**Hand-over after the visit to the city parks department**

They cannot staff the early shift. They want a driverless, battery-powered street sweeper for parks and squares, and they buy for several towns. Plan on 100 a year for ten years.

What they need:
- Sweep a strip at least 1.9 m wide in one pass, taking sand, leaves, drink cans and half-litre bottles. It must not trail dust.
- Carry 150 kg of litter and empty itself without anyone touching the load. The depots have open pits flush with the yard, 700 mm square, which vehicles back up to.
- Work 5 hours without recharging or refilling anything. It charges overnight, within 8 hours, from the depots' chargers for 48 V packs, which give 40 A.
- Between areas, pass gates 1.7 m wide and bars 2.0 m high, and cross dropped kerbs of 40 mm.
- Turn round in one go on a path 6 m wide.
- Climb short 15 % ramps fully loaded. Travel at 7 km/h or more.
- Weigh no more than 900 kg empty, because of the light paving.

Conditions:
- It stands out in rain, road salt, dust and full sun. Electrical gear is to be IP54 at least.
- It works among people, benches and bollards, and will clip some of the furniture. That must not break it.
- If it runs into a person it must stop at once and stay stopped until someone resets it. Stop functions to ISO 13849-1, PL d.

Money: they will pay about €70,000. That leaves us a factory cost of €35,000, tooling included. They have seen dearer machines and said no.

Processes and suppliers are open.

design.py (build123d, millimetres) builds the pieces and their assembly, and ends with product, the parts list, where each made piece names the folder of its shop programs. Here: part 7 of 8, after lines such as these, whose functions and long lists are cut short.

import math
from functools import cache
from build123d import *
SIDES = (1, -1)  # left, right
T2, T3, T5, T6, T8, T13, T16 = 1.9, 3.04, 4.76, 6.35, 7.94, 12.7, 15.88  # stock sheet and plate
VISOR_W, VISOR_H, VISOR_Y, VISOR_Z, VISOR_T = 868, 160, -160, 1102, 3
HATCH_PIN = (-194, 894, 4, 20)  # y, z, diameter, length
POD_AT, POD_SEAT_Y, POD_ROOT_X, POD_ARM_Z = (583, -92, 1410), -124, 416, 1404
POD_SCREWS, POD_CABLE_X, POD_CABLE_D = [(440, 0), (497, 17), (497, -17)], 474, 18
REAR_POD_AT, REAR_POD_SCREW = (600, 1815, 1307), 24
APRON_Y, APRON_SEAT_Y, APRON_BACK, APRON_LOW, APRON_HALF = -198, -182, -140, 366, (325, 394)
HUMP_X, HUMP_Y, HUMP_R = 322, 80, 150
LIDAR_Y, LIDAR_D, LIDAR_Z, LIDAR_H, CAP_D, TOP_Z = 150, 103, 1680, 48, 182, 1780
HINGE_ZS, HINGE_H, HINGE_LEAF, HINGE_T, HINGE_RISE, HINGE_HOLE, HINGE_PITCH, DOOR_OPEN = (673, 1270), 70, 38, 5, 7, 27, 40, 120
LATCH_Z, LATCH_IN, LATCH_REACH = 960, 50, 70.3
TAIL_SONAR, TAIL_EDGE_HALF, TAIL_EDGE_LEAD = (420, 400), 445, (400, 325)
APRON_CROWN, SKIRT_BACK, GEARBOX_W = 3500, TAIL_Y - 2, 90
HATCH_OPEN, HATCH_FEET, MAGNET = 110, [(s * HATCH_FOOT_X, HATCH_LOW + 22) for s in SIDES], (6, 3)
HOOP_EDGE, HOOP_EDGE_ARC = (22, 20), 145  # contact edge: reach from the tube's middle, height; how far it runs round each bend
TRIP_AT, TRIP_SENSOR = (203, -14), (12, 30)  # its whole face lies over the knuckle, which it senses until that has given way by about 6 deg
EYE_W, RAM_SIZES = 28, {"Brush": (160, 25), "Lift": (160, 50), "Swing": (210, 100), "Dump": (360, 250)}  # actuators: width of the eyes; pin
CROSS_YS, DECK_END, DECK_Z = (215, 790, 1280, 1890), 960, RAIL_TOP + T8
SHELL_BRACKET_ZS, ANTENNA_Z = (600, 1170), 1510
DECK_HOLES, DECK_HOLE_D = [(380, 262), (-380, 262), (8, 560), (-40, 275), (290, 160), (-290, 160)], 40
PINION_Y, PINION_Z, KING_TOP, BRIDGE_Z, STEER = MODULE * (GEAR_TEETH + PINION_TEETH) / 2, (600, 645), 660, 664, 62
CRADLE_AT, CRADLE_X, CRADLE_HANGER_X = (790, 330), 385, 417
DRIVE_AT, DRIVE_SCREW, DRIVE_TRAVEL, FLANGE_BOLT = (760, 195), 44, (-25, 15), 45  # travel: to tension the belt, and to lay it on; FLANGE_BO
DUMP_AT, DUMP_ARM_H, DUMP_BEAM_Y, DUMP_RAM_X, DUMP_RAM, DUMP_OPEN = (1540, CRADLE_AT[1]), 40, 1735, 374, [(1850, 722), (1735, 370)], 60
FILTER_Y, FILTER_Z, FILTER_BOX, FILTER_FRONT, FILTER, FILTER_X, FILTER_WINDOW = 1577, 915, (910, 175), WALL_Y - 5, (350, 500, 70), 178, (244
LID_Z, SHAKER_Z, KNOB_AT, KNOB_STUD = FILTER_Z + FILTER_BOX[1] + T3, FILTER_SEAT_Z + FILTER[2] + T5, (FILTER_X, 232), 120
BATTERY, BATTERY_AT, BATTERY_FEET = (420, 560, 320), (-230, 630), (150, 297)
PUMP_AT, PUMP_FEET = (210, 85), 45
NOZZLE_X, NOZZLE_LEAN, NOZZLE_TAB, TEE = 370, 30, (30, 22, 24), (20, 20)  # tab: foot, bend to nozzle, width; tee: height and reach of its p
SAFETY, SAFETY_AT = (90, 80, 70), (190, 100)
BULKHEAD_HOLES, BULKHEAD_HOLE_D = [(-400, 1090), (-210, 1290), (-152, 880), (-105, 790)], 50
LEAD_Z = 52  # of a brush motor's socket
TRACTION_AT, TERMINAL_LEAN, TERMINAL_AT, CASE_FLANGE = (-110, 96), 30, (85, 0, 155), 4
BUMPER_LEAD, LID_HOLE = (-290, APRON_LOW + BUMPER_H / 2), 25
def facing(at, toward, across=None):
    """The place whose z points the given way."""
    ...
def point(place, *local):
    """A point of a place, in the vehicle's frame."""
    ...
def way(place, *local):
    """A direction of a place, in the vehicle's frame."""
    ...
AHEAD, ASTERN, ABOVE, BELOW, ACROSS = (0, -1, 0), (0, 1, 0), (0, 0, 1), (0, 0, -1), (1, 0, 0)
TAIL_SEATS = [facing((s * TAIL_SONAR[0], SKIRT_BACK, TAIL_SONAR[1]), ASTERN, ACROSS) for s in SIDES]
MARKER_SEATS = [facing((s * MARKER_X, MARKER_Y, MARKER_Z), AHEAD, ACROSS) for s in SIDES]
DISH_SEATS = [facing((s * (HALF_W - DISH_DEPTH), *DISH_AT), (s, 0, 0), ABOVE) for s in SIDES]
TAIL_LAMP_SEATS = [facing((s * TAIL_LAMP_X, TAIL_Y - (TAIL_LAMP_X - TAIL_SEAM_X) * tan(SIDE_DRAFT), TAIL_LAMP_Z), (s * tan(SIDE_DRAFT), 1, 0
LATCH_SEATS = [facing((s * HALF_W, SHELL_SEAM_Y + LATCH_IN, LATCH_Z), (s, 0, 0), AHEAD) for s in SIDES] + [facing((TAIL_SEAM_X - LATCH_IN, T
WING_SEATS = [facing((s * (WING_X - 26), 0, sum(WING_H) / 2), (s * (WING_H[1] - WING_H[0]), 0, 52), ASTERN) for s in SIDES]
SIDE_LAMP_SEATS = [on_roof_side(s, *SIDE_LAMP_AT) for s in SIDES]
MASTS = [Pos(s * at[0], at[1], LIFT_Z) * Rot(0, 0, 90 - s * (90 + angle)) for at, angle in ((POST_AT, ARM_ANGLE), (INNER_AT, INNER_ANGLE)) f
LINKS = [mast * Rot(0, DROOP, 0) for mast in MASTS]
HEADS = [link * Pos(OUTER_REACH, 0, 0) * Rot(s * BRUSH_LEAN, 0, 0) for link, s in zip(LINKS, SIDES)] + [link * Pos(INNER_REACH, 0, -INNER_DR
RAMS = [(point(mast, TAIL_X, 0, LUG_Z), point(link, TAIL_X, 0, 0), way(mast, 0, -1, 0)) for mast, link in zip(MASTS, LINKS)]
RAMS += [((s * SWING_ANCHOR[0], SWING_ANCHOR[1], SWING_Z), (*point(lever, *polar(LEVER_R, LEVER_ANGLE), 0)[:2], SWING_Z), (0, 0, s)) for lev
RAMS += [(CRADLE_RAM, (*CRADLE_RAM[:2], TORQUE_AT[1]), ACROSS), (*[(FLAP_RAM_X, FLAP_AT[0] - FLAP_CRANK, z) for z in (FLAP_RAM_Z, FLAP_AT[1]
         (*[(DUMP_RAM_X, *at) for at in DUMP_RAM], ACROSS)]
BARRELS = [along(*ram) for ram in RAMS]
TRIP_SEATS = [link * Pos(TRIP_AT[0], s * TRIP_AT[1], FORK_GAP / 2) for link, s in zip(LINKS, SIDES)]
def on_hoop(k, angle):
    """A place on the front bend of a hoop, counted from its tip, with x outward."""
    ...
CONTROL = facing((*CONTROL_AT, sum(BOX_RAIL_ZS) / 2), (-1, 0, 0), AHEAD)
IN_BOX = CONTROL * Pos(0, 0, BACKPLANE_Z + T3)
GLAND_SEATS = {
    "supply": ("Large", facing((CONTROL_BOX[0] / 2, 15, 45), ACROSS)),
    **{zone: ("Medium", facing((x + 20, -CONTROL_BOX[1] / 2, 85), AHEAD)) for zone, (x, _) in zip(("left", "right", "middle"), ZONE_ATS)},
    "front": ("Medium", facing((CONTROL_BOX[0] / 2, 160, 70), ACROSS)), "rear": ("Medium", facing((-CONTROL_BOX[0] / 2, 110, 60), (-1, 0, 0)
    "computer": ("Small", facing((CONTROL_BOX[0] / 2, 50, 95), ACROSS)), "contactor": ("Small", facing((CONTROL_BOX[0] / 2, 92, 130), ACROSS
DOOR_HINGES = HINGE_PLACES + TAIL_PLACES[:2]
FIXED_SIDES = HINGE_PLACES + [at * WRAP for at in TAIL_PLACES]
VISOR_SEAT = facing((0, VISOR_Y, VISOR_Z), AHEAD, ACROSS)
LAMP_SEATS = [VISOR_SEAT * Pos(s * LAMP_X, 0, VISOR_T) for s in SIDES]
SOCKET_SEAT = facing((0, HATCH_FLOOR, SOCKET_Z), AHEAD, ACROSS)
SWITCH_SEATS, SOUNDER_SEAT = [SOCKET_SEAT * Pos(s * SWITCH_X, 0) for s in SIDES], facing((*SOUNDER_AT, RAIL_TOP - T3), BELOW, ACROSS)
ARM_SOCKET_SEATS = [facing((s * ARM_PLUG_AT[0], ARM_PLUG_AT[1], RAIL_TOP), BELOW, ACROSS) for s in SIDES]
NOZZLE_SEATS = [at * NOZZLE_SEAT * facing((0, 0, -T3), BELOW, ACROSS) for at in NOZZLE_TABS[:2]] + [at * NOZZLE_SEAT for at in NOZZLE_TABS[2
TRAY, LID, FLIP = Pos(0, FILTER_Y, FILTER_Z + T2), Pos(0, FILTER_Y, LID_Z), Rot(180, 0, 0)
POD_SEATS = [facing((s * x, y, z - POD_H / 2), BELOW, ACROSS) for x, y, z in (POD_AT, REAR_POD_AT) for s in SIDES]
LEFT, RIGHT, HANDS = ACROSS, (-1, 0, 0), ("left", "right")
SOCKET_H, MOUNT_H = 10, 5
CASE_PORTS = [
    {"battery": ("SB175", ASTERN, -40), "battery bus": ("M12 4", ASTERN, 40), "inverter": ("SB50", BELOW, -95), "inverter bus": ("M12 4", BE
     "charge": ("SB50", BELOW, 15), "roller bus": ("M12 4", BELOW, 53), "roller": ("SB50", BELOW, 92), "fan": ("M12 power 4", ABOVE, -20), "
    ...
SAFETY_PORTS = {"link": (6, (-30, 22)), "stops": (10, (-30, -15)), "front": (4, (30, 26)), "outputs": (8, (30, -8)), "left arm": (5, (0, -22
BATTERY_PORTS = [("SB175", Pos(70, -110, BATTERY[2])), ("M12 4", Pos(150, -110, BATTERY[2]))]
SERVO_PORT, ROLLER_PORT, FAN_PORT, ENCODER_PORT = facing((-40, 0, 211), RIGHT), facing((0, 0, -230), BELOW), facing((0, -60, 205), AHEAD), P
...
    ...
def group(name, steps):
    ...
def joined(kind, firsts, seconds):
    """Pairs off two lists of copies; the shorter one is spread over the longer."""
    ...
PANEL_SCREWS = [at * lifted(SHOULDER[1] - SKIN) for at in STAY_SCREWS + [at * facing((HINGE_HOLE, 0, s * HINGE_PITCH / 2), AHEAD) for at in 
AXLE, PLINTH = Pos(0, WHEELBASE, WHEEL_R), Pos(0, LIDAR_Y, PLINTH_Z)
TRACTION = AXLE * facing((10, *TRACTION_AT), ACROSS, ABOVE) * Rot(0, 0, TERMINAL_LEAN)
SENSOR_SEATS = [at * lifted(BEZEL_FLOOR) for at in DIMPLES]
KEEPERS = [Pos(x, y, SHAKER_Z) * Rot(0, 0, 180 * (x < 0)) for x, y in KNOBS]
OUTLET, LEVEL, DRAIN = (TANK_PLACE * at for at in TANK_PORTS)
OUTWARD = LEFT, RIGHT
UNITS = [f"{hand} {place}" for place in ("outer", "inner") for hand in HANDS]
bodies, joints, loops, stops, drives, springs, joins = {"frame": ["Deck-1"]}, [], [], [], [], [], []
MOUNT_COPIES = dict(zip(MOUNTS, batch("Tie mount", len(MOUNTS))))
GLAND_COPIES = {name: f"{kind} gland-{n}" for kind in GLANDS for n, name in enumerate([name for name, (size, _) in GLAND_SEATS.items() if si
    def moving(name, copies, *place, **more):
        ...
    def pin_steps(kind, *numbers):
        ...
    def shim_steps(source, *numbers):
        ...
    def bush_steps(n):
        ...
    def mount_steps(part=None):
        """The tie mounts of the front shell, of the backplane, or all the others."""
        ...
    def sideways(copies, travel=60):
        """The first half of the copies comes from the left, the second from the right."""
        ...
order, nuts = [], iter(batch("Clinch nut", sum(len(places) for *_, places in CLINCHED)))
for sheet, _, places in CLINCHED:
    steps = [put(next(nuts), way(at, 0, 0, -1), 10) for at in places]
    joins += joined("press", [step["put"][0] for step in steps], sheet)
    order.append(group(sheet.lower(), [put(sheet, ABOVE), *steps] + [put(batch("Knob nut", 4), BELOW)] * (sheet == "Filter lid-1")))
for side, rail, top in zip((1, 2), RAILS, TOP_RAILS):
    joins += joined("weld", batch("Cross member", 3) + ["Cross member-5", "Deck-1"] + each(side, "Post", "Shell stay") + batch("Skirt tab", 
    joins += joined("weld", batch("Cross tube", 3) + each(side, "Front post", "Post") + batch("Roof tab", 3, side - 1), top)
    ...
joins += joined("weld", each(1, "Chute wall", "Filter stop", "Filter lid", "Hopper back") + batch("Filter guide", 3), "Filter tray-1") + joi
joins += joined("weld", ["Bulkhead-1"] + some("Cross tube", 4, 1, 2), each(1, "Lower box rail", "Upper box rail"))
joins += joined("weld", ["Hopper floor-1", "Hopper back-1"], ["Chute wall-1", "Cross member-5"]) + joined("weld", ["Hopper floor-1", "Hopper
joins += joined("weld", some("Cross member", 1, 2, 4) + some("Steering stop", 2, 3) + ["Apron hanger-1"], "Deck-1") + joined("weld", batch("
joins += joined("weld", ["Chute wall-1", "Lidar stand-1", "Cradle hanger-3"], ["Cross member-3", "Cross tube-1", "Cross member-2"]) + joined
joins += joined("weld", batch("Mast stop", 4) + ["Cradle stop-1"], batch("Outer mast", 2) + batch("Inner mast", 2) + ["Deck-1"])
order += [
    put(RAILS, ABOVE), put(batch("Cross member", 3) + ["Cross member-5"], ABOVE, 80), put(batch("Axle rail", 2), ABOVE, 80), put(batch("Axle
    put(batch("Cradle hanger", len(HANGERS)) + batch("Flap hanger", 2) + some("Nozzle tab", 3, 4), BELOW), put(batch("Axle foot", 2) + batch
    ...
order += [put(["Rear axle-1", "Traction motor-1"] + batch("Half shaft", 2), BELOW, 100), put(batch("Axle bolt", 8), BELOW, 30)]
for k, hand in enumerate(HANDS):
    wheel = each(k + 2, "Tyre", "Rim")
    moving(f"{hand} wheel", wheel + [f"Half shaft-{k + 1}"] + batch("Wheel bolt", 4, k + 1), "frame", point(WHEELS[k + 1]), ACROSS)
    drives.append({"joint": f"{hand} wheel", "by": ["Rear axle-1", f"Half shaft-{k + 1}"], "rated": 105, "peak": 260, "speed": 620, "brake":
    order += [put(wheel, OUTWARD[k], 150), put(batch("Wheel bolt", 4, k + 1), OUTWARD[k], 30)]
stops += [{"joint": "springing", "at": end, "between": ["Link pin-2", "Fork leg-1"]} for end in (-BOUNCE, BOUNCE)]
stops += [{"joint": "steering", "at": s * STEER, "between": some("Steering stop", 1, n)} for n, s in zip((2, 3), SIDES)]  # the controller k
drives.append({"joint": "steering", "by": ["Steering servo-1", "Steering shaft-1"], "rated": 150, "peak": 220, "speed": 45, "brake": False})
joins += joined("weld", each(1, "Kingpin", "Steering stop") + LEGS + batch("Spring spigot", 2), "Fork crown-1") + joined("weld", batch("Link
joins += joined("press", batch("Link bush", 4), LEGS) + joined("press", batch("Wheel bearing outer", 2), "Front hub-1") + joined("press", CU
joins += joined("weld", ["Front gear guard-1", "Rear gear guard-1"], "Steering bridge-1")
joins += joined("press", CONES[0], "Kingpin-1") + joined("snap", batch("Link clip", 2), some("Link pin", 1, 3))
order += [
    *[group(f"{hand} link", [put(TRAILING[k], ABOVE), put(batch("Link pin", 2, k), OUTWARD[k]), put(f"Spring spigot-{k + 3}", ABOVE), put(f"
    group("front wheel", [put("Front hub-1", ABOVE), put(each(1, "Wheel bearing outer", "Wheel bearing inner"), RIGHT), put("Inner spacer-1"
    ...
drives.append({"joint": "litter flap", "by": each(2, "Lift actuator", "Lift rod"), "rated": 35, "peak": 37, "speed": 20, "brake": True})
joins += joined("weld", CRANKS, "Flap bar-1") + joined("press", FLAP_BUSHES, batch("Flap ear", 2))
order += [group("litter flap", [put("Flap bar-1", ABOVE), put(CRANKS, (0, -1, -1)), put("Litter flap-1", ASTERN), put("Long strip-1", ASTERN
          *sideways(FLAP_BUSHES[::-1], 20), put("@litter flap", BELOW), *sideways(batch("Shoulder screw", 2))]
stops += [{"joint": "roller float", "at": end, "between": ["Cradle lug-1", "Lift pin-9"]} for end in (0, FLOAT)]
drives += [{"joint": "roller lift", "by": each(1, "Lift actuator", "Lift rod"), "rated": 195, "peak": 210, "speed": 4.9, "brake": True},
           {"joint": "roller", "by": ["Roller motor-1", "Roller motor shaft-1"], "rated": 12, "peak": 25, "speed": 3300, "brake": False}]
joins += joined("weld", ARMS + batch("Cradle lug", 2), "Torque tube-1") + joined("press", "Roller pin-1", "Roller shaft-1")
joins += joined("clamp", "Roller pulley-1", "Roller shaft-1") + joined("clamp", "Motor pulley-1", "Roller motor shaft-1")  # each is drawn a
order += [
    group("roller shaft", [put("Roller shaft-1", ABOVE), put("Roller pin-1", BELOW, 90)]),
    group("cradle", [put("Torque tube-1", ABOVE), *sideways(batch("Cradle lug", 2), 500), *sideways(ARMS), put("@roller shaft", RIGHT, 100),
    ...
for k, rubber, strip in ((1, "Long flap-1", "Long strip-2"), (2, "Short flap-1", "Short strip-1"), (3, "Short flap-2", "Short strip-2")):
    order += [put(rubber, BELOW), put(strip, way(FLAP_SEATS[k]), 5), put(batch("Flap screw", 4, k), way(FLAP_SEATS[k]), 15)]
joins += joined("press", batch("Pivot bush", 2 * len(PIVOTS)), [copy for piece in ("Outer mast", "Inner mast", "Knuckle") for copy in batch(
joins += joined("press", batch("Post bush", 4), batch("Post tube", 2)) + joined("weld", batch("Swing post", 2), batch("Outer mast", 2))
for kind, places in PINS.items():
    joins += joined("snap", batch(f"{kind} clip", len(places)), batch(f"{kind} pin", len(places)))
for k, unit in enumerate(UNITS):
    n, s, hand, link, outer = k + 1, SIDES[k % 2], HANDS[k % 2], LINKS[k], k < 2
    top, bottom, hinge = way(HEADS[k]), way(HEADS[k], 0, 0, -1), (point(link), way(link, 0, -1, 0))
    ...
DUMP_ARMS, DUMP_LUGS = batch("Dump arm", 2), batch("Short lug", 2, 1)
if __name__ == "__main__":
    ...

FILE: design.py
    drives.append({"joint": "dump door", "by": each(1, "Dump actuator", "Dump rod"), "rated": 400, "peak": 415, "speed": 2.4, "brake": True})
    joins += joined("weld", DUMP_ARMS + DUMP_LUGS + ["Dump door-1"], "Dump beam-1") + joined("weld", DUMP_ARMS + batch("Dump wall", 2), "Dump door-1") + joined("glue", "Dump seal-1", "Dump door-1")
    order += [group("dump door", [put("Dump beam-1", ABOVE), put(DUMP_ARMS, AHEAD), put(DUMP_LUGS + ["Dump door-1"], ABOVE), put(batch("Dump wall", 2), ABOVE), put("Dump seal-1", ABOVE)]),
              # it comes in swung open, so that its walls pass under the hopper's rim
              *bush_steps(10), *bush_steps(11), led("@dump door", (0, 450, 0), turn={"at": [0, *DUMP_AT], "axis": list(RIGHT), "angle": DUMP_OPEN}), *shim_steps((0, 1, -1), 3, 4)]

    # ---- Actuators: each hangs on its rear pin, and its rod closes a loop.
    RAM_ENDS = [(f"{unit} lift", f"{HANDS[k]} swing" if k < 2 else "frame", "Brush", k + 1) for k, unit in enumerate(UNITS)]
    RAM_ENDS += [(f"{hand} swing", "frame", "Swing", k + 1) for k, hand in enumerate(HANDS)] + [("roller lift", "frame", "Lift", 1), ("litter flap", "frame", "Lift", 2), ("dump door", "frame", "Dump", 1)]
    for k, ((driven, base, kind, n), (rear, tip, pins)) in enumerate(zip(RAM_ENDS, RAMS)):
        shortest, stroke = RAM_SIZES[kind]
        drawn_in = round(shortest - math.dist(rear, tip), 1)
        moving(f"{driven} barrel", [f"{kind} actuator-{n}"], base, rear, pins)
        moving(f"{driven} rod", [f"{kind} rod-{n}"], f"{driven} barrel", rear, way(BARRELS[k]), [drawn_in, drawn_in + stroke], "slide")
        loops.append({"between": [f"{driven} rod", driven], "at": list(tip), "axis": list(pins)})
        actuator = each(n, f"{kind} actuator", f"{kind} rod")
        way_in = led(actuator, way(BARRELS[k], -45, 0, 0), (52, 0, 0), (0, 0, -700)) if kind == "Dump" else put(actuator, ABOVE if kind == "Swing" else way(BARRELS[k], -1, 0, 0), 30)
        order += [way_in, *pin_steps("Small", 2 * k + 1, 2 * k + 2)]

    # ---- Filter, water and electrics
    moving("fan", ["Fan impeller-1"], "frame", (0, FILTER_Y, LID_Z + 145), ABOVE)
    drives.append({"joint": "fan", "by": ["Fan housing-1", "Fan impeller-1"], "rated": 1.7, "peak": 3, "speed": 16800, "brake": False})
    joins += joined("glue", each(1, "Hatch gasket", "Duct seal", "Exhaust duct"), each(1, "Filter hatch", "Exhaust duct", "Fan housing")) + joined("glue", batch("Clamp pad", 4), "Filter clamp-1")
    joins += joined("press", each(1, "Tank strainer", "Filler elbow", "Level switch", "Drain plug"), "Water tank-1")  # cap and drain plug pull out by hand
    joins += joined("glue", batch("Filter buffer", 2), "Filter hatch-1") + joined("glue", batch("Filter gasket", 2), batch("Filter", 2))
    joins += joined("rests", "Water tank-1", "Deck-1")  # it stands between two padded stops and is drawn down by two lined straps
    joins += joined("glue", batch("Tank pad", 2), batch("Tank stop", 2)) + joined("glue", batch("Strap liner", 2), batch("Tank strap", 2))
    joins += joined("weld", batch("Strap block", 4), batch("Tank strap", 2)) + joined("weld", batch("Foot keeper", 4), "Filter clamp-1")
    joins += joined("snap", batch("Deck grommet", len(DECK_HOLES)), "Deck-1") + joined("snap", batch("Bulkhead grommet", len(BULKHEAD_HOLES)), "Bulkhead-1")
    joins += joined("snap", "Lid grommet-1", "Filter lid-1") + joined("glue", batch("Blank cap", 2), "Front shell-1")
    joins += [[MOUNT_COPIES[name], carrier, "glue"] for name, (carrier, *_) in MOUNTS.items()]
    order += [
        group("filter clamp", [put("Filter clamp-1", ABOVE), put(batch("Foot keeper", 4), ABOVE), *[put(copy, way(at, 1, 0, 0), 35) for n, at in enumerate(KEEPERS, 1) for copy in each(n, "Clamp pad", "Swivel foot")],
                               put("Shaker-1", ABOVE), put(batch("Shaker screw", 4), ABOVE)]), put("@filter clamp", ASTERN, 620),
        *[put(each(n, "Filter", "Filter gasket"), ASTERN, 620) for n in (1, 2)],
        group("filter hatch", [put("Filter hatch-1", ABOVE), put(["Hatch gasket-1"] + batch("Filter buffer", 2), AHEAD)]),
        put(["Fan housing-1", "Fan impeller-1"], ASTERN, 700), put(batch("Fan screw", 6), ABOVE, 320), put(batch("Knob lock nut", 4), ABOVE), put(batch("Star knob", 4), ABOVE, 110),
        put("Lid grommet-1", AHEAD, 150), put(batch("Tank pad", 2), ABOVE), put(batch("Arm socket", 2), BELOW, 40), put(batch("Arm socket nut", 2), ABOVE, 40),
        *[put(grommet, ABOVE, 100) for grommet in batch("Deck grommet", len(DECK_HOLES))], put(batch("Bulkhead grommet", len(BULKHEAD_HOLES)), ASTERN, 200),
        put(each(1, "Power box", "Converter", "Logic supply"), ASTERN, 200), put(batch("Case screw", 8) + batch("Case screw", 4, 4), ASTERN, 200),
        put("Computer-1", AHEAD, 400), put(batch("Case screw", 4, 2), AHEAD, 400), led("Inverter-1", (0, 15, 0), (0, 0, -450)), led(batch("Case screw", 4, 3), (0, 90, 0), (0, 0, -450)),
        *[put(f"Nozzle-{n}", way(at), 30) for n, at in enumerate(NOZZLE_SEATS, 1)],
        *[put(f"Nozzle nut-{n}", way(at, 0, 0, -1), 20) for n, at in enumerate(NOZZLE_SEATS[:2], 1)],
        *mount_steps(), led("Battery-1", (0, 0, 15), (0, 20, 0), (-600, 0, 0)), put(batch("Battery screw", 4), ABOVE, 20),
        group("control box", [put("Control box-1", ABOVE), *[put(GLAND_COPIES[name], way(CONTROL * seat), 20) for name, (_, seat) in GLAND_SEATS.items()],
                              *[put(copies, RIGHT, 160) for copies in ("Backplane-1", batch("Backplane screw", 4), batch("Standoff", 16), batch("Zone board", 3) + each(1, "Vehicle controller", "Safety controller"),
                                                                       batch("Board screw", 16), batch("Case screw", 4, 5))], *mount_steps("Backplane-1")]),
        led("@control box", (-5, 0, 0), (0, 0, -49), (-400, 0, 0)), led(some("Box screw", 1, 3), (-60, 0, 0), (0, 0, 200)), put(some("Box screw", 2, 4), RIGHT, 300), put(batch("Box nut", 4), LEFT, 20),
        put("@filter hatch", ASTERN), put(batch("Filter hatch screw", 8), ASTERN), put("Exhaust duct-1", ASTERN), put("Duct seal-1", ASTERN),
        group("tank", [put("Water tank-1", ABOVE), put(["Tank strainer-1", "Level switch-1"], AHEAD), put(["Filler elbow-1", "Tank cap-1"], LEFT)]),
        *[group(f"strap {k + 1}", [put(f"Tank strap-{k + 1}", ABOVE), put(batch("Strap block", 2, k), BELOW), put(f"Strap liner-{k + 1}", LEFT)]) for k in (0, 1)],
        led("@tank", (0, 0, 60), (550, 0, 0)), put("Drain plug-1", BELOW), put("@strap 1", ABOVE, 600), put("@strap 2", ABOVE, 600), put(batch("Strap washer", 4), ABOVE), put(batch("Strap screw", 4), ABOVE),
        put(batch("Satellite antenna", 2), ABOVE), put(batch("Antenna nut", 2), BELOW, 25),
    ]

    # ---- Skin. Lamps and visor are bonded with polyurethane.
    SHELL_BONDS = some("Bond pad", 7, 8, 9, 10)
    QUARTERS = ["Left quarter panel-1", "Right quarter panel-1"]
    moving("hatch", ["Hatch-1"] + batch("Hatch pin", 2) + batch("Hatch magnet", 2), "frame", (0, *HATCH_PIN[:2]), RIGHT, [0, HATCH_OPEN], holds_by="hand")  # it falls shut, and magnets keep it so
    joins += joined("glue", batch("Hatch pin", 2), "Hatch-1") + joined("glue", batch("Hatch magnet", 4), ["Hatch-1", "Charging well-1"])
    stops += [{"joint": "hatch", "at": end, "between": ["Hatch-1", "Charging well-1"]} for end in (0, HATCH_OPEN)]
    joins += joined("glue", batch("Shell bracket", 4), SHELL_BONDS)
    joins += joined("glue", SHELL_BONDS + batch("Marker lamp", 2) + each(1, "Visor", "Charging well"), "Front shell-1") + joined("glue", batch("Headlight", 2) + ["Main camera-1"], "Visor-1")
    joins += joined("glue", batch("Headlight lens", 2), batch("Headlight", 2)) + joined("glue", batch("Headlight ring", 2), batch("Headlight", 2))
    joins += joined("glue", ["Pod camera-1", "Beacon-1", "Beacon-2", "Pod camera-2"], ["Left pod-1", "Right pod-1"] + batch("Rear pod", 2)) + joined("glue", batch("Tail lamp", 2), QUARTERS)
    joins += joined("glue", batch("Side lamp", 2), "Roof-1") + joined("glue", batch("Radio antenna", 2), "Pedestal-1")
    joins += joined("glue", ["Brow seal-1"] + batch("Eave seal", 2), ["Front shell-1"] + QUARTERS)
    joins += joined("glue", "Bumper strip-1", "Apron-1") + joined("glue", "Tail edge-1", ["Left skirt-1", "Right skirt-1"])
    order += [
        *[put(copies, way(HEADS[k], 0, -s, 0), 90) for k in (0, 1) for half, s in enumerate(SIDES) for copies in (f"Motor cover {'AB'[half]}-{k + 1}", batch("Cover screw", 2, 2 * k + half))],
        put("Apron-1", AHEAD), put("Number plate-1", AHEAD), put(batch("Plate screw", 2), AHEAD), put(batch("Plate nut", 2), ASTERN, 20), put("Bumper strip-1", AHEAD),
        put("Scuff strip-1", AHEAD), put(batch("Scuff screw", 4), AHEAD),
        group("hatch", [put("Hatch-1", ABOVE), put(batch("Hatch magnet", 2), ASTERN)]),
        group("front", [
            put("Front shell-1", ABOVE), *sideways(SHELL_BONDS[::-1]), *sideways(some("Shell bracket", 3, 4, 1, 2)), put("Visor-1", AHEAD), *[put(each(n, "Headlight", "Headlight ring", "Headlight lens"), AHEAD, 120) for n in (1, 2)],
            put(each(1, "Main camera", "Main camera lens"), AHEAD, 100), put(batch("Sensor bezel", 5), AHEAD), *sideways(some("Sensor bezel", 6, 7)), *sideways(batch("Blank cap", 2)),
            *[put(each(n, *unit), AHEAD) for unit in (("Camera", "Camera lens"), ("Marker lamp", "Marker lens")) for n in (1, 2)], put(batch("Sonar", 3) + batch("Lens screw", 4), AHEAD),
            *sideways(some("Sonar", 4, 5)), put(batch("Sensor nut", 5), ASTERN, 35), *sideways(some("Sensor nut", 7, 6), 30), put("Charging well-1", ASTERN), put("Charging socket-1", ASTERN),
            put(batch("Socket screw", 4) + each(1, "Key switch", "Reset button"), AHEAD), put(some("Panel nut", 6, 7), ASTERN), put(batch("Hatch magnet", 2, 1), AHEAD), put("@hatch", AHEAD),
            *[led(f"Hatch pin-{n}", (s * 30, 0, 0), (0, 500, 0)) for n, s in zip((1, 2), SIDES)], put(["Left pod-1", "Right pod-1"], AHEAD, 100), put(batch("Pod screw", 6), ASTERN, 30),
            *mount_steps("Front shell-1")]),
        put("@front", AHEAD, 450), *[led(batch("Shell screw", 2, k), (0, 60, 0), (s * 200, 0, 0)) for k, s in enumerate(SIDES)],
        *sideways(["@left skirt-1", "@right skirt-1"]), *sideways(batch("Skirt screw", 8)), put(some("Skirt screw", 9, 10), ASTERN), *sideways(batch("Access cover", 2)), *sideways(batch("Access screw", 8)),
        put(some("Sonar", 6, 7) + ["Tail edge-1"], ASTERN), put(some("Sensor nut", 8, 9), AHEAD, 30),
        *[group(f"{hand} quarter", [put(QUARTERS[k], ABOVE), put(f"Rear pod-{k + 1}", OUTWARD[k]), put(batch("Rear pod screw", 2, k), OUTWARD[1 - k], 30),
                                    put(each(k + 1, "Stop button", "Stop button head"), OUTWARD[k], 80), put(f"Panel nut-{k + 1}", OUTWARD[1 - k], 45)]) for k, hand in enumerate(HANDS)],
        *sideways(["@left quarter", "@right quarter"], 200),
        *sideways(batch("Panel screw", 8)), *[put(batch("Panel screw", 2, k), way(PANEL_SCREWS[2 * k])) for k in (4, 5)], put(batch("Panel screw", 4, 3), way(PANEL_SCREWS[-1])),
        group("lidar", [put("Pedestal-1", ABOVE), *[put(f"Radio antenna-{k + 1}", way(at), 20) for k, at in enumerate(WING_SEATS)], put("Lidar-1", ABOVE), put(batch("Lidar screw", 4), BELOW, 100),
                        put("Lidar cap-1", ABOVE), put("Washer-4", ABOVE, 70), put("Cap screw-1", ABOVE, 70)]),
        put(["Brow seal-1"] + batch("Eave seal", 2), ABOVE, 100), put("Roof-1", ABOVE, 260), *[put(batch("Roof screw", 3, k) + [f"Side lamp-{k + 1}"], way(at), 30) for k, at in enumerate(SIDE_LAMP_SEATS)],
        put("@lidar", ABOVE), led(batch("Pedestal screw", 4), (0, 0, -60), (150, 0, 0), (0, 300, 0), (0, 0, -250), (600, 0, 0)),
        *[put(each(n, "Pod camera", "Pod camera lens"), BELOW) for n in (1, 2)], put(batch("Beacon", 2), BELOW), *[put(f"Tail lamp-{n}", way(at)) for n, at in enumerate(TAIL_LAMP_SEATS, 1)],
        put("Box lid-1", RIGHT, 200), put(batch("Box lid screw", 4), RIGHT),
    ]

    # ---- Doors. Two steel ribs carry each door from its hinges. The latches draw the side doors' seals onto the jambs, and the tail door onto the duct seal.
    for k, (name, tongue) in enumerate(zip(("left", "right", "tail"), some("Side tongue", 1, 2) + ["Tail tongue-1"])):
        n, skin, outside, inside = k + 1, f"{name.title()} door-1", way(LATCH_SEATS[k]), way(LATCH_SEATS[k], 0, 0, -1)
        ribs, plates, pads = batch("Side rib", 2, k) if k < 2 else batch("Tail rib", 2), batch("Hinge plate", 2, k), batch("Rib pad", 2, k)
        bonds, seals = batch("Bond pad", 2, k), [f"Door seal-{n}"] * (k < 2)
        joins += joined("weld", plates, ribs) + joined("weld", pads, ribs) + joined("glue", pads, bonds) + joined("glue", bonds + seals, skin)
        moving(f"{name} door", [skin, f"Latch body-{n}", f"Panel nut-{n + 2}"] + batch("Moving leaf", 2, k) + ribs + plates + pads + bonds + seals + batch("Door screw", 4, k),
               "frame", point(DOOR_HINGES[2 * k], 0, -HINGE_RISE, 0), way(DOOR_HINGES[2 * k]), [0, DOOR_OPEN], after={f"{name} latch": 90}, holds_by="hand")
        moving(f"{name} latch", each(n, "Latch handle", "Tongue screw") + [tongue], f"{name} door", point(LATCH_SEATS[k]), inside, [0, 90], holds_by=each(n, "Latch body", "Latch handle"))
        stops.append({"joint": f"{name} door", "at": DOOR_OPEN, "between": each(2 * n, "Moving leaf", "Fixed leaf")})
        order += [
            *[group(rib.lower(), [put(rib, ABOVE), put([plate, pad], outside)]) for rib, plate, pad in zip(ribs, plates, pads)],
            group(f"{name} door", [put(skin, ABOVE), *[put(each(m, "Fixed leaf", "Moving leaf"), outside) for m in (2 * n - 1, 2 * n)],
                                   put(bonds, inside), *[put(f"@{rib.lower()}", inside) for rib in ribs], put(batch("Door screw", 4, k), outside),
                                   put(each(n, "Latch body", "Latch handle"), outside, 90), put(f"Panel nut-{n + 2}", inside, 80), put([tongue] + seals, inside), put(f"Tongue screw-{n}", inside)]),
            # the tongue is hooked behind its post, then the hinges are swung home
            led(f"@{name} door", way(LATCH_SEATS[k], (-42, -42, -73)[k], 0, 0), way(LATCH_SEATS[k], 0, 0, 150), turn={"at": point(LATCH_SEATS[k], (50, 50, 96)[k], 0, -LATCH_REACH), "axis": way(DOOR_HINGES[2 * k]), "angle": -3}),
            put(batch("Hinge screw", 4, k), way(FIXED_SIDES[2 * k], 0, -1, 0), 30),
        ]

    # ---- Wiring
    # 48 V, from the power box, behind its two contactors: traction 50 A, roller 19 A (36 A peak), fan 10 A, steering 8 A, converter 28 A, each fused for its wire.
    # Each contactor has its own output of the safety controller, which watches their mirror contacts: either one cuts every drive, of 48 V and of 24 V.
    # Only the logic supply (5 A) is fed ahead of them, through the relay that the key switch works.
    # The stop buttons, the four contact edges, the trip sensors and the reset button go straight to the safety controller. A stop lasts until it is reset by hand;
    # the vehicle controller can only ask for drive power, reads RUN back, and works the sounder before the vehicle starts, reverses or swings an arm.
    # A charging plug bridges the pilot to minus, with its charger on or off: the pilot relay opens UNPLUGGED, which bars the drives, and only then is the socket live.
    # 24 V, from the converter (62 A): two brush zones (20 A, fuse 25 A) and the middle zone (11 A, fuse 15 A).
    # 24 V, from the logic supply (10 A): the vehicle controller (8 A, fuse 10 A), which feeds computer, safety controller, lamps, sounder and sensors.
    # 3.3 V is made on each board. Cameras and lidar are fed by the computer through their own cables.
    CASE_COPIES, harnesses = each(1, "Power box", "Converter", "Computer", "Inverter", "Logic supply"), []
    FRAME_READY, SHELL_ON, QUARTERS_ON, ROOF_ON = "Box nut-4", "Shell screw-4", "Panel screw-16", "Pedestal screw-4"
    holds = {name: {"tie": MOUNT_COPIES[name], "at": point(at, 0, 0, MOUNT_H + d / 2), "along": way(at, 1, 0, 0)} for name, (_, at, d) in MOUNTS.items()}
    holds.update({name: {"tie": tube, "at": at, "along": run} for name, (tube, at, run) in TUBE_TIES.items()})
    holds.update({f"{name} gland": {"by": GLAND_COPIES[name], "at": point(CONTROL * seat, 0, 0, 7), "along": way(CONTROL * seat)} for name, (_, seat) in GLAND_SEATS.items()})
    holds["rear fork"] = {"at": (-385, 1165, 1295), "along": ABOVE}
    holds.update({"key fork": {"at": (-30, -50, 822), "along": ASTERN}, "pilot fork": {"at": (-105, 253, 900), "along": ABOVE}})

    def end(copy, by, place, z=SOCKET_H, **more):
        row = tuple(Vector(way(place)).cross(Vector(more["exit"]))) if "exit" in more else way(place, 1, 0, 0)
        return {"on": copy, "by": by, "at": point(place, 0, 0, z), "out": way(place), "row": row, **more}

    def behind(copy, by, seat, depth, **more):
        return end(copy, by, seat * FLIP, depth, **more)

    def on_case(case, name, **more):
        return end(CASE_COPIES[case], CASE_PORTS[case][name][0], port(case, name), keyed="labelled, and cut to reach its own socket", **more)

    def on_board(copy, plug, **more):
        """The wires are threaded through their gland first, and pinned into the housing last."""
        return {"board": copy, "ref": plug, "fitted_in_place": True, **more}

    def on_safety(name):
        pins, at = SAFETY_PORTS[name]
        return end("Safety controller-1", f"pluggable 3.81 {pins}", IN_BOX * Pos(*SAFETY_AT) * Pos(*at, SAFETY[2]) * Rot(0, 0, 90), fitted_in_place=True, keyed="coding pegs")

    def boxed(*at):
        return point(CONTROL, *at)

    def braided(*via):
        return {"via": list(via), "cover": "braid"}

    def harness(name, after, ends, runs, wires=(), cables=()):
        used = [stop for run in runs for stop in (run["via"] if isinstance(run, dict) else run) if isinstance(stop, str) and stop not in ends]
        harnesses.append({"name": name, "after": after, "ends": ends, "holds": {stop: holds[stop] for stop in used}, "runs": runs, "wires": list(wires), "cables": list(cables)})

    def cable(name, after, kind, first, second, *via):
        harness(name, after, {"a": first, "b": second}, [["a", *via, "b"]], cables=[{**kind, "from": "a", "to": "b"}])

    def supply(size, amps):
        return [["+48V", "a.1", "b.1", f"{size} mm2 flex red", amps], ["0V", "a.2", "b.2", f"{size} mm2 flex black", amps]]

    def with_bus(size, d, plus, minus, amps):
        """A cable of two supply cores and a twisted CAN pair."""
        return {"kind": f"4x{size} flex cable with a twisted pair", "d": d, "cores": [
            [plus, "1", "1", "brown", amps], [minus, "2", "2", "blue", amps], ["CANH", "3", "3", "yellow 0.34 mm2", 0.05], ["CANL", "4", "4", "green 0.34 mm2", 0.05]]}

    def control_cable(*cores):
        """Cores as net and current, from pin 1 on; a twisted CAN pair follows them."""
        cores, colours = [*cores, ("CANH", 0.05), ("CANL", 0.05)], ("brown", "blue", "white", "grey", "pink", "red")[:len(cores)] + ("yellow", "green")
        return {"kind": f"{len(cores)}x0.34 flex cable with a twisted pair", "d": 6, "cores": [[net, str(n), str(n), colours[n - 1], amps] for n, (net, amps) in enumerate(cores, 1)]}

    def can_pair(a, first, b, second):
        return {"kind": "2x0.14 flex twisted pair", "d": 2.6, "from": a, "to": b, "cores": [[net, str(first + n), str(second + n), colour, 0.05] for n, (net, colour) in enumerate((("CANH", "yellow"), ("CANL", "green")))]}

    BUS, COAX, HOSE = {"kind": "CAN cable", "d": 5, "amps": 0.1}, {"kind": "coax", "d": 2.8, "amps": 0.3}, {"kind": "black PU hose 6x4", "d": 6}
    CONTROLLER, BATTERY_PLACE = "Vehicle controller-1", Pos(*BATTERY_AT, DECK_Z)
    BATTERY_ENDS = [end("Battery-1", plug, BATTERY_PLACE * at) for plug, at in BATTERY_PORTS]

    # 48 V
    harness("Battery", "Battery screw-4", {"a": BATTERY_ENDS[0], "b": on_case(0, "battery")}, [["a", 325, (-160, 480, 1080), "b"]], supply(50, 104))
    cable("Battery bus", "Battery screw-4", BUS, BATTERY_ENDS[1], on_case(0, "battery bus"), 355, (-80, 480, 1080))
    harness("Charging", SHELL_ON, {"a": behind("Charging socket-1", "lead", SOCKET_SEAT, 50, pitch=12), "b": on_case(0, "charge"), "c": on_case(0, "hatch", exit=BELOW),
                                   "key": behind("Key switch-1", "ferrule", SWITCH_SEATS[0], 40, pitch=6)},
            [["a", 90, "key fork"], ["key", 150, "key fork"], braided("key fork", 430, (-105, 110, 790), (-105, 205, 790), (-105, 248, 830), "pilot fork", 110, "b"), ["pilot fork", 270, "c"]],
            supply(10, 40) + [["PILOT", "a.3", "c.1", "0.5 mm2 flex white", 0.1], ["KEY1", "key.1", "c.2", "0.5 mm2 flex brown", 0.1], ["KEY2", "key.2", "c.3", "0.5 mm2 flex grey", 0.1]])
    harness("Converter", FRAME_READY, {"a": on_case(0, "converter"), "b": on_case(1, "48 V")}, [["a", 270, (10, 250, 1305), (100, 240, 1265), "b"]], supply(10, 28))
    harness("Logic supply", FRAME_READY, {"a": on_case(0, "logic", exit=BELOW), "b": on_case(4, "48 V")}, [braided("a", 275, (20, 245, 880), "b")], supply(1.5, 5))
    harness("Traction", FRAME_READY, {"a": on_case(0, "inverter"), "b": on_case(3, "link", exit=(-1, 0, 0.6)), "c": on_case(0, "inverter bus"), "d": on_case(3, "bus", exit=ASTERN)},
            [["a", 255, "drop"], ["c", 255, "drop"],
             braided("drop", 315, (-195, 245, 650), (-215, 257, 555), "deck corner", 305, (-390, 296, 528), (-452, 328, 528), "deck front", 225, "deck middle", 225, "deck rear", 250, (-450, 1010, 522), "sill",
                     180, "inverter"), ["inverter", 180, "b"], ["inverter", 180, (-392, 1355, 395), "d"]], supply(16, 50), [{**BUS, "from": "c", "to": "d"}])
    cable("Motor phases", FRAME_READY, {"kind": "3x16 screened motor cable", "d": 18, "amps": 52}, on_case(3, "phases"),
          end("Traction motor-1", "lead", TRACTION * facing((94, -14, TERMINAL_AT[2] - 45), BELOW), 0), 160, (20, 1300, 396))
    cable("Motor encoder", FRAME_READY, {"kind": "8x0.25 screened encoder and brake cable", "d": 6, "amps": 1}, on_case(3, "encoder"),
          end("Traction motor-1", "lead", TRACTION * facing((95, -35, TERMINAL_AT[2]), AHEAD), 0), 450, (-130, 1435, 408), (100, 1410, 435))

    cable("Steering", FRAME_READY, with_bus(1.5, 8, "+48V", "0V", 8), on_case(0, "servo"), end("Steering servo-1", "M12 power 4", Pos(0, PINION_Y, BRIDGE_Z + T5) * SERVO_PORT),
          270, (-152, 240, 900), (-152, 200, 880), (-138, 130, 880))
    harness("Roller", FRAME_READY, {"a": on_case(0, "roller"), "c": on_case(0, "roller bus"), "b": end("Roller motor-1", "lead", crosswise(CRADLE_X, *DRIVE_AT) * ROLLER_PORT)},
            [["a", 275, "roller drop"], ["c", 265, "roller drop"],
             braided("roller drop", 520, (-40, 270, 560), (-40, 278, 500), (-20, 330, 462), "roller", 550, (40, 590, 440), (25, 650, 270), (55, 740, 200), "b")], supply(6, 19), [can_pair("c", 3, "b", 3)])
    cable("Fan", FRAME_READY, with_bus(1.5, 8, "+48V", "0V", 10), on_case(0, "fan"), end("Fan housing-1", "M12 power 4", LID * FAN_PORT),
          285, (-175, 275, 1340), (-260, 345, 1352), "fan 1", 340, "fan 2", 340, "fan 3", 535, (-235, 1170, 1325), (-40, 1300, 1305))

    # 24 V to the control box, and the bus within it
    ZONES = batch("Zone board", 3)
    harness("Trunk", FRAME_READY,
            {"converter": end("Converter-1", "lead", port(1, "24 V"), pitch=6), "logic": end("Logic supply-1", "lead", port(4, "24 V"), pitch=6), "main": on_board(CONTROLLER, "J1"),
             **{f"supply{n}": on_board(zone, "J1", out=ABOVE, amps=32, mm2=6) for n, zone in enumerate(ZONES, 1)},
             **{f"bus{n}": on_board(zone, "J2", keyed="cut to reach its own board") for n, zone in enumerate(ZONES, 1)}},
            [braided("logic", 145, "trunk 1"), braided("converter", 155, "trunk 1", 335, "trunk 2", 430, (-335, 270, 1000), (-350, 380, 1140), "supply gland"), ["supply gland", 115, "box 1", 163, "box 2", 195, "box 3"],
             ["box 1", 95, "supply1"], ["box 2", 115, "supply2"], ["box 3", 105, "supply3"], ["box 1", 145, boxed(240, -5, 75), "bus1"], ["box 2", 140, boxed(80, -5, 65), "bus2"],
             ["box 3", 160, boxed(-175, -5, 60), boxed(-140, -35, 75), "bus3"], ["box 2", 200, boxed(-5, 40, 65), boxed(15, 105, 85), "main"]],
            [[net, f"converter.{n + first}", f"supply{n}.{pin}", f"{size} mm2 flex {colour}", amps] for n, size, amps in ((1, 6, 20), (2, 6, 20), (3, 2.5, 11))
             for net, first, pin, colour in (("+24V", 0, 2, "red"), ("GND", 3, 1, "black"))]
            + [["+24V", "logic.1", "main.1", "AWG16 red", 8], ["GND", "logic.2", "main.2", "AWG16 black", 8]],
            [can_pair("main", 3, "bus1", 1), can_pair("bus1", 1, "bus2", 1), can_pair("bus2", 1, "bus3", 1)])
    cable("Safety link", FRAME_READY, control_cable(("SENSORS", 0.6), ("GND", 0.6), ("ASK", 0.01), ("RUN", 0.1)), on_board(CONTROLLER, "J5"), on_safety("link"), 205, boxed(70, 132, 115), boxed(135, 124, 140))
    cable("Contactors", FRAME_READY, control_cable(("COIL1", 0.2), ("GND", 0.4), ("COIL2", 0.2), ("TEST", 0.01), ("MIRRORS", 0.01), ("UNPLUGGED", 0.01)), on_safety("outputs"), on_case(0, "control"),
          110, "contactor gland", 310, (-410, 340, 1205))
    cable("Computer", FRAME_READY, with_bus(0.75, 6, "COMPUTER", "GND", 3.4), on_board(CONTROLLER, "J6"), on_case(2, "supply"),
          290, boxed(95, 48, 92), "computer gland", 535, (-340, 350, 1235), (-225, 262, 1285), (-210, 205, 1290), (-170, 165, 1280), "computer", 150)

    # Motors, actuators and their signals. Each has a sealed plug of its own, and each outer arm's loom parts at the deck.
    RAM_EXITS = [way(mast, 0, s, 0) for mast, s in zip(MASTS, SIDES * 2)] + [ABOVE, ABOVE, RIGHT, LEFT, LEFT]
    RAM_LEADS = [end(f"{kind} actuator-{n}", "M12 5", at * RAM_PORT, exit=out, keyed="cut to reach its own unit") for at, out, (*_, kind, n) in zip(BARRELS, RAM_EXITS, RAM_ENDS)]

    def zone_ends(k):
        return {plug: on_board(ZONES[k], plug, keyed="cut to reach its own board") for plug in ("J3", "J4")}

    def leads(unit, *pins):
        """A unit's wires from its pin 1 on: the zone board's plug and pin, size, colour and current."""
        return [(ZONE_PLUGS[plug][pin - 1], (plug, pin), (unit, n), *wire) for n, (plug, pin, *wire) in enumerate(pins, 1)]

    def laid_up(wires):
        """The thin-wall wires between the same two plugs are twisted together."""
        across, lay, cables = {0.25: 1.2, 0.34: 1.3, 0.5: 1.6, 1: 2.1}, {2: 2, 3: 2.15, 4: 2.4, 5: 2.7}, {}
        for net, (first, a), (second, b), size, colour, amps in wires:
            sizes, cores = cables.setdefault((first, second), ([], []))
            sizes.append(size)
            cores.append([net, str(a), str(b), f"{colour} {size} mm2", amps])
        return [{"kind": f"{len(sizes)}x{max(sizes)} flex twisted cable", "d": round(lay[len(sizes)] * sum(map(across.get, sizes)) / len(sizes), 1), "from": first, "to": second, "cores": cores}
                for (first, second), (sizes, cores) in cables.items()]

    def motor_wires(unit, k, amps, steered=False):
        signals = [("J4", 7 + k, 0.34, "violet", 0.01), ("J4", 15 + k, 0.34, "grey", 0.01)]
        return leads(unit, ("J3", 1 + 4 * k, 1, "red", amps), ("J3", 6 + 4 * k, 1, "black", amps), *signals * steered)

    def ram_wires(*units):
        return [wire for k, unit in enumerate(units) for wire in leads(unit, ("J3", 2 + k, 0.5, "red", 2.4), ("J3", 7 + k, 0.5, "black", 2.4),
                                                                       *[("J4", pin + k, 0.25, colour, 0.01) for pin, colour in ((1, "orange"), (4, "white"), (9, "blue"))])]

    def switch_wires(unit):
        return leads(unit, *[("J4", pin, 0.25, colour, 0.02) for pin, colour in ((13, "brown"), (14, "black"), (12, "blue"))])

    def guard_wires(hand):
        """From the safety controller to an arm's trip sensor and contact edge."""
        pins = (("SENSE", "trip", 1, "brown"), ("TRIP", "trip", 2, "black"), ("RETURN", "trip", 3, "blue"), ("EDGE_1", "edge", 1, "black"), ("EDGE_2", "edge", 2, "grey"))
        return [(f"{hand.upper()}_{net}", ("guards", n), (unit, pin), 0.25, colour, 0.02) for n, (net, unit, pin, colour) in enumerate(pins, 1)]

    def on_tee(k, side):
        return end(f"Nozzle tee-{k + 1}", "fitting", facing(point(NOZZLE_SEATS[k + 2], 0, 0, -T3 - TEE[0]), (side, 0, 0)), TEE[1])

    for k, (s, hand) in enumerate(zip(SIDES, HANDS)):
        gland, top, cross, rail, outer, inner, arm = (f"{hand} {name}" for name in ("gland", "bulkhead", "cross", "rail", "outer mast", "inner mast", "arm"))
        round_mast = [[point(mast, x, s * y, z) for x, y, z in ((25, 30, 62), (-50, 70, 48), (-105, 72, 42))] for mast in MASTS[k::2]]
        motors = [end(f"Brush motor-{n + 1}", "M12 power 4", HEADS[n] * BRUSH_PORT) for n in (k, k + 2)]
        receptacle, rams = f"Arm socket-{k + 1}", ram_wires("outer lift", "swing", "inner lift")
        to_arm = list(enumerate(motor_wires("outer", 0, 6.3, True) + rams[:5] + guard_wires(hand), 1))
        to_bulkhead = ((275, (-365, 525, 875), (-320, 460, 925), "left zone", 240, (-275, 250, 928), "across 1", 235, "across 2", 255, "across 3", 250, (372, 214, 880)),
                       (195, (-360, 720, 875), "right zone 1", 305, (-322, 530, 890), "right zone 2", 250, (-360, 240, 850)))[k]
        harness(f"{hand.title()} brushes", FRAME_READY,
                {**zone_ends(k), "guards": on_safety(arm), "inner": motors[1], "inner lift": RAM_LEADS[k + 2], "swing": RAM_LEADS[k + 4],
                 "arm": behind("Deck-1", "M23 16", ARM_SOCKET_SEATS[k], -SOCKET_H, drawn=receptacle, fitted_in_place=True, mates=f"{hand.title()} arm.plug")},
                [["J3", 115, gland], ["J4", 125, gland], braided("guards", (320, 400)[k], boxed(*((200, -20, 125), (120, 20, 125))[k]), gland), braided(gland, *to_bulkhead, top),
                 braided(top, 245, (s * 350, 185, 700), (s * 280, 150, 705), "swing"), braided(top, 270, "arm"), braided(top, 295, (s * 380, 258, 530), cross),
                 braided(cross, 315, (s * 378, 275, 428), (s * 350, 380, 465), (s * 328, 448, 468), inner), braided(inner, 200, (s * 340, 443, 355), (s * 400, 382, 335), "inner"),
                 braided(inner, 285, *round_mast[1], "inner lift")],
                cables=laid_up(motor_wires("inner", 1, 6.3, True) + rams[5:] + [(net, start, ("arm", n), *wire) for n, (net, start, _, *wire) in to_arm]))
        harness(f"{hand.title()} arm", FRAME_READY,
                {"plug": end(receptacle, "M23 16", ARM_SOCKET_SEATS[k], exit=AHEAD, mates=f"{hand.title()} brushes.arm"), "outer": motors[0], "outer lift": RAM_LEADS[k],
                 "trip": end(f"Trip sensor-{k + 1}", "M8 3", TRIP_SEATS[k], TRIP_SENSOR[1], exit=way(LINKS[k], -1, 0, 0), keyed="cut to reach its own unit"),
                 "edge": end(f"Hoop edge-{k + 1}", "M8 3", on_hoop(k, HOOP_EDGE_ARC) * facing((15, 0, 0), (0, -s, 0), ABOVE), 0, keyed="cut to reach its own unit"),
                 "tee": on_tee(k, s), "nozzle": behind(f"Nozzle-{k + 1}", "fitting", NOZZLE_SEATS[k], 16)},
                [braided("plug", 85, rail), braided(rail, 190, (s * 432, 30, 480), (s * 385, 0, 468), outer, 280, *round_mast[0], "outer lift"),
                 braided(outer, 285, point(LINKS[k], 85, s * 8, 52), point(LINKS[k], 170, s * 14, 48), arm, 175, *[point(HEADS[k], x, 0, LEAD_Z) for x in (-170, -125)], "outer"),
                 braided(outer, 235, point(LINKS[k], 80, -s * 18, 60), "trip"), ["tee", 140, (s * 412, 150, 465), rail],
                 braided(arm, 220, *[point(LINKS[k], x, -s * y, z) for x, y, z in ((283, 25, 5), (290, 45, -38), (325, 85, -42))], "edge"),
                 [arm, 170, point(LINKS[k], 315, -s * 25, 42), f"{hand} hoop", 200, point(NOZZLE_SEATS[k], 0, 0, -50), "nozzle"]],
                cables=laid_up([(net, ("plug", n), *wire) for n, (net, _, *wire) in to_arm]) + [{**HOSE, "from": "tee", "to": "nozzle"}])
    PUMP = Pos(*PUMP_AT, DECK_Z)
    harness("Middle zone", FRAME_READY,
            {**zone_ends(2), "pump": end("Pump-1", "lead", PUMP * Pos(0, -50, 0), 64), **dict(zip(("roller lift", "flap lift", "dump"), RAM_LEADS[6:])),
             "shaker": end("Shaker-1", "ferrule", facing((0, FILTER_Y, SHAKER_Z + 30), AHEAD, ACROSS), 65, pitch=5), "level": end("Level switch-1", "M8 3", LEVEL, 12, after="Strap screw-4")},
            [["J3", 115, "middle gland"], ["J4", 120, "middle gland"], braided("middle gland", 220, (-350, 975, 868), "middle zone"),
             braided("middle zone", 215, (-270, 1120, 872), (-235, 1155, 885), "filter 1", 515, (-60, 1178, 950), (0, 1215, SHAKER_Z + 25), (0, 1255, SHAKER_Z + 30), (0, 1310, SHAKER_Z + 30), "shaker"),
             braided("filter 1", 410, "filter 2", 355, (385, 1168, 895), (425, 1200, 868), "dump 1", 290, "dump 2", 375, (438, 1690, 800), (445, 1750, 650), "dump"),
             braided("middle zone", 365, (-250, 1112, 850), (-110, 1095, 770), "chute", 270, (-15, 965, 545), "lane rear", 225, "lane middle"),
             braided("lane middle", 245, (8, 590, 540), (4, 560, 505), (-30, 548, 478), "lift"), braided("lift", 260, (-150, 552, 450), (-170, 600, 380), "roller lift"),
             braided("lift", 375, (-185, 600, 490), (-215, 740, 440), "flap", 265, (-185, 785, 210), "flap lift"),
             braided("lane middle", 255, (22, 560, 545), "lane front", 255, (25, 300, 525), "pump tie", 305, (150, 178, 540), (168, 120, 610), (190, 55, 630), "pump"), braided("lane front", 245, (14, 330, 565), (25, 270, 588), (58, 255, 588), "level")],
            cables=laid_up(motor_wires("pump", 0, 1.7) + motor_wires("shaker", 1, 2.1) + ram_wires("roller lift", "flap lift", "dump") + switch_wires("level")))

    # Lamps, sensors, stop buttons and contact edges
    def twisted(plug, name, *pins):
        """A twisted thin-wall lead from pins of one of the controller's plugs to a unit's pins 1, 2 and 3."""
        colours = {"LAMPS": "red", "SENSORS": "brown", "GND": "blue"}
        amps = 0.75 if name.startswith("head") else 0.05 if len(pins) == 3 else 0.2
        return {"kind": "3x0.25 twisted cable" if len(pins) == 3 else "2x0.25 twisted pair", "d": 2.4, "from": plug, "to": name,
                "cores": [[net, str(pin), str(n), colours.get(net, "black"), amps] for n, pin in enumerate(pins, 1) for net in [MAIN_PLUGS[plug][pin - 1]]]}

    def guarded(plug, first, name, count):
        """A lead of its own from the safety controller to the pins of a stop button or a contact edge."""
        return {"kind": f"{count}x0.25 twisted cable", "d": 1.6 + 0.4 * count, "from": plug, "to": name,
                "cores": [[f"{name.upper()}_{n + 1}", str(first + n), str(n + 1), ("brown", "white", "blue", "black")[n], 0.01] for n in range(count)]}

    def units(name, piece, by, seats, depth, first=1, **more):
        return {f"{name}{n}": behind(f"{piece}-{n}", by, seat, depth, keyed="cut to reach its own unit", **more) for n, seat in enumerate(seats, first)}

    def into_pod(s):
        return [(s * x, y, POD_ARM_Z + z) for x, y, z in ((POD_CABLE_X, -90, -4), (POD_CABLE_X, -124, 0), (495, -144, 0), (540, -126, 0), (570, -102, 20))]

    def into_rear_pod(s):
        return [(s * x, REAR_POD_AT[1], REAR_POD_AT[2] + z) for x, z in ((515, 2), (552, 0), (585, 18))]

    harness("Front", SHELL_ON,
            {"J2": on_board(CONTROLLER, "J2"), "J3": on_board(CONTROLLER, "J3"), "guards": on_safety("front"), **units("head", "Headlight", "M8 3", LAMP_SEATS, 62), **units("marker", "Marker lamp", "M8 3", MARKER_SEATS, 12),
             **units("beacon", "Beacon", "M8 3", POD_SEATS[1:2], 4), **units("sonar", "Sonar", "M8 3", SENSOR_SEATS[2:], 20),
             "angle": end("Steering encoder-1", "M8 3", lifted(BRIDGE_Z + T5) * ENCODER_PORT), **units("sounder", "Sounder", "M8 3", [SOUNDER_SEAT], 20), "reset": behind("Reset button-1", "ferrule", SWITCH_SEATS[1], 40, pitch=6),
             "bumper": end("Bumper strip-1", "M8 3", facing((BUMPER_LEAD[0], APRON_Y, BUMPER_LEAD[1]), ASTERN, ACROSS), BUMPER_LEAD[0] ** 2 / (2 * APRON_CROWN))},
            [["J2", 180, boxed(-45, 155, 70), "box 4"], ["J3", 130, boxed(0, 150, 68), "box 4"], braided("box 4", 250, boxed(190, 162, 45), "front gland"), ["guards", 135, boxed(240, 150, 120), "front gland"],
             braided("front gland", 530, (-425, 370, 1275), (-445, 290, 1130), (-400, 202, 1088), (-400, 176, 1050), "front 1", 285, (-440, 150, 935), (-495, 60, 940), "right wall"),
             braided("front 1", 315, (-385, 190, 790), "front 2", 405, (-150, 100, 750), (-30, 15, 775), "angle"),
             braided("right wall", 370, (-460, -100, 970), (-330, -135, 1020), "right visor", 455, "left visor", 370, (330, -135, 1020), (460, -100, 970), "left wall"),
             ["right wall", 365, (-500, -65, 1000), "beacon", 360, *into_pod(-1), "beacon1"], ["left visor", 460, (330, -125, 1028), (440, -70, 1120), (470, -58, 1240), "sonar3"],
             ["right cheek", 410, (-510, -110, 570), (-400, -140, 490), (-300, -150, 390), "bumper"], ["front 2", 490, (-225, 100, 730), (-215, -110, 660), "sounder1"], ["right visor", 325, (-130, -120, 1000), (-75, -95, 870), "reset"],
             *[run for n, s, hand in zip((1, 2), SIDES, HANDS) for run in (
                 [f"{hand} visor", 225, (s * 275, -100, 1050), (s * 325, -45, 1090), f"head{n}"], [f"{hand} visor", 205, (s * 275, -115, 1010), (s * 305, -105, 945), f"sonar{n}"],
                 [f"{hand} wall", 265, (s * 480, 25, 900), (s * 435, 18, 775), f"sonar{n + 3}"],
                 [f"{hand} wall", 370, (s * 500, -60, 880), (s * 500, -60, 660), f"{hand} cheek", 135, (s * 505, -90, 560), f"marker{n}"])]],
            cables=[twisted("J2", name, n, n + 6) for n, name in enumerate(("head1", "head2", "marker1", "marker2", "beacon1", "sounder1"), 1)]
            + [twisted("J3", name.lower(), n, n + 6, n + 12) for n, name in enumerate(SIGNALS[:6], 1)] + [guarded("guards", 1, "bumper", 2), guarded("guards", 3, "reset", 2)])
    harness("Rear", "Side lamp-2",
            {"J4": on_board(CONTROLLER, "J4"), "stops": on_safety("stops"), **units("tail", "Tail lamp", "M8 3", TAIL_LAMP_SEATS, 12, exit=ABOVE), **units("side", "Side lamp", "M8 3", SIDE_LAMP_SEATS, 12),
             **units("beacon", "Beacon", "M8 3", POD_SEATS[2:3], 4, 2), **{f"stop{n}": end(f"Stop button-{n}", "ferrule", at * facing((0, 0, -32), ACROSS, ASTERN), 11, pitch=4) for n, at in enumerate(DISH_SEATS, 1)},
             **units("sonar", "Sonar", "M8 3", TAIL_SEATS, 20, 6), "edge": end("Tail edge-1", "M8 3", facing((-TAIL_EDGE_LEAD[0], SKIRT_BACK, TAIL_EDGE_LEAD[1]), AHEAD, ACROSS), 0, keyed="cut to reach its own unit")},
            [["J4", 195, boxed(-60, 70, 75), "box 5"], ["stops", 400, boxed(120, 88, 132), boxed(-60, 100, 100), "box 5"], ["box 5", 140, "rear gland"], braided("rear gland", 105, "rear fork"),
             braided("rear fork", 160, (-440, 1170, 1350), "right top 3"), braided("rear fork", 190, (-430, 1215, 1345), "right top 4"),
             braided("rear fork", 200, (-355, 1188, 1348), "over 1", 305, "over 2", 310, "over 3", 165, (440, 1170, 1350), "left top 3"), braided("over 3", 185, (445, 1215, 1348), "left top 4"),
             ["right corner 3", 320, (-438, 1850, 505), (-425, 1830, 400), (-402, 1860, 330), "edge"],
             ["left top 6", 220, *into_rear_pod(1), "beacon2"],
             *[run for n, s, hand in zip((1, 2), SIDES, HANDS) for run in (
                 braided(f"side{n}", 215, (s * 455, 640, 1440), (s * 450, 635, 1360), f"{hand} top 1", 230, f"{hand} top 2", 215, f"{hand} top 3"),
                 braided(f"{hand} corner 2", 392, (s * 459, 1878, 850), (s * 442, 1870, 720), f"{hand} corner 3"), [f"{hand} corner 3", 205, (s * 440, 1858, 510), (s * 432, 1845, 435), f"sonar{n + 5}"],
                 braided(f"{hand} top 4", 250, f"{hand} top 5", 250,
                  f"{hand} top 6", 320, (s * 470, 1880, 1320), (s * 470, 1875, 1230), f"{hand} corner 1", 205, f"{hand} corner 2", 175, (s * 452, 1920, 905), f"tail{n}"),
                 [f"{hand} top 4", 370, (s * 474, 1230, 1320), f"{hand} post", 170, f"stop{n}"])]],
            cables=[twisted("J4", name, n, n + 8) for n, name in enumerate(("tail1", "tail2", "side1", "side2", "beacon2"), 1)] + [twisted("J4", "sonar6", 6, 8, 14), twisted("J4", "sonar7", 7, 16, 15)]
            + [guarded("stops", 1, "stop1", 4), guarded("stops", 5, "stop2", 4), guarded("stops", 9, "edge", 2)])

    # Cameras, antennas and lidar
    for name, after, unit, *via in (
            ("eye", SHELL_ON, behind("Main camera-1", "SMA", VISOR_SEAT, 50 - VISOR_T), 345, (130, 120, 1080), (30, -20, 1090)),
            ("brow", SHELL_ON, behind("Camera-1", "SMA", SENSOR_SEATS[0], 30), 360),
            ("chin", SHELL_ON, behind("Camera-2", "SMA", SENSOR_SEATS[1], 30), 215, "chin", 515, (160, 120, 790), (50, -60, 730)),
            ("front pod", SHELL_ON, behind("Pod camera-1", "SMA", POD_SEATS[0], 4), 540, (440, 110, 1290), *into_pod(1)),
            ("rear pod", QUARTERS_ON, behind("Pod camera-2", "SMA", POD_SEATS[3], 4), 195, (245, 190, 1400), "coax 1", 375, "coax 2", 355, (-450, 240, 1394), "coax 3", 475, "coax 4", 385, "coax 5", 425, "coax 6", 435,
             (-495, 1740, 1400), (-512, 1800, 1355), *into_rear_pod(-1)),
            ("satellite 1", "Antenna nut-2", behind("Satellite antenna-1", "SMA", Pos(HUMP_X, HUMP_Y, ANTENNA_Z), 16), 185),
            ("satellite 2", "Antenna nut-2", behind("Satellite antenna-2", "SMA", Pos(-HUMP_X, HUMP_Y, ANTENNA_Z), 16), 140, (185, 185, 1370), "aerial 1", 285, (60, 186, 1375), (-70, 186, 1375), "aerial 2", 270, (-300, 120, 1410)),
            *[(f"radio {n}", ROOF_ON, behind(f"Radio antenna-{n}", "lead", PLINTH * at, 6), 430, (100, LIDAR_Y - s * 14, 1470), (s * 12, LIDAR_Y - s * 12, 1575), (s * 35, LIDAR_Y, 1612)) for n, s, at in zip((1, 2), SIDES, WING_SEATS)]):
        cable(f"{name.capitalize()} coax", after, COAX, on_case(2, name), unit, *via)
    cable("Lidar", ROOF_ON, {"kind": "Cat6", "d": 6, "amps": 0.3}, on_case(2, "lidar"), behind("Lidar-1", "lead", Pos(0, LIDAR_Y, LIDAR_Z), 0), 380, (65, 155, 1460), (0, LIDAR_Y, 1570))

    # Water
    cable("Suction hose", "Strap screw-4", {"kind": "PU hose 12x8", "d": 12}, end("Tank strainer-1", "fitting", OUTLET, 20), end("Pump-1", "fitting", PUMP * PUMP_PORTS[0]), 160)
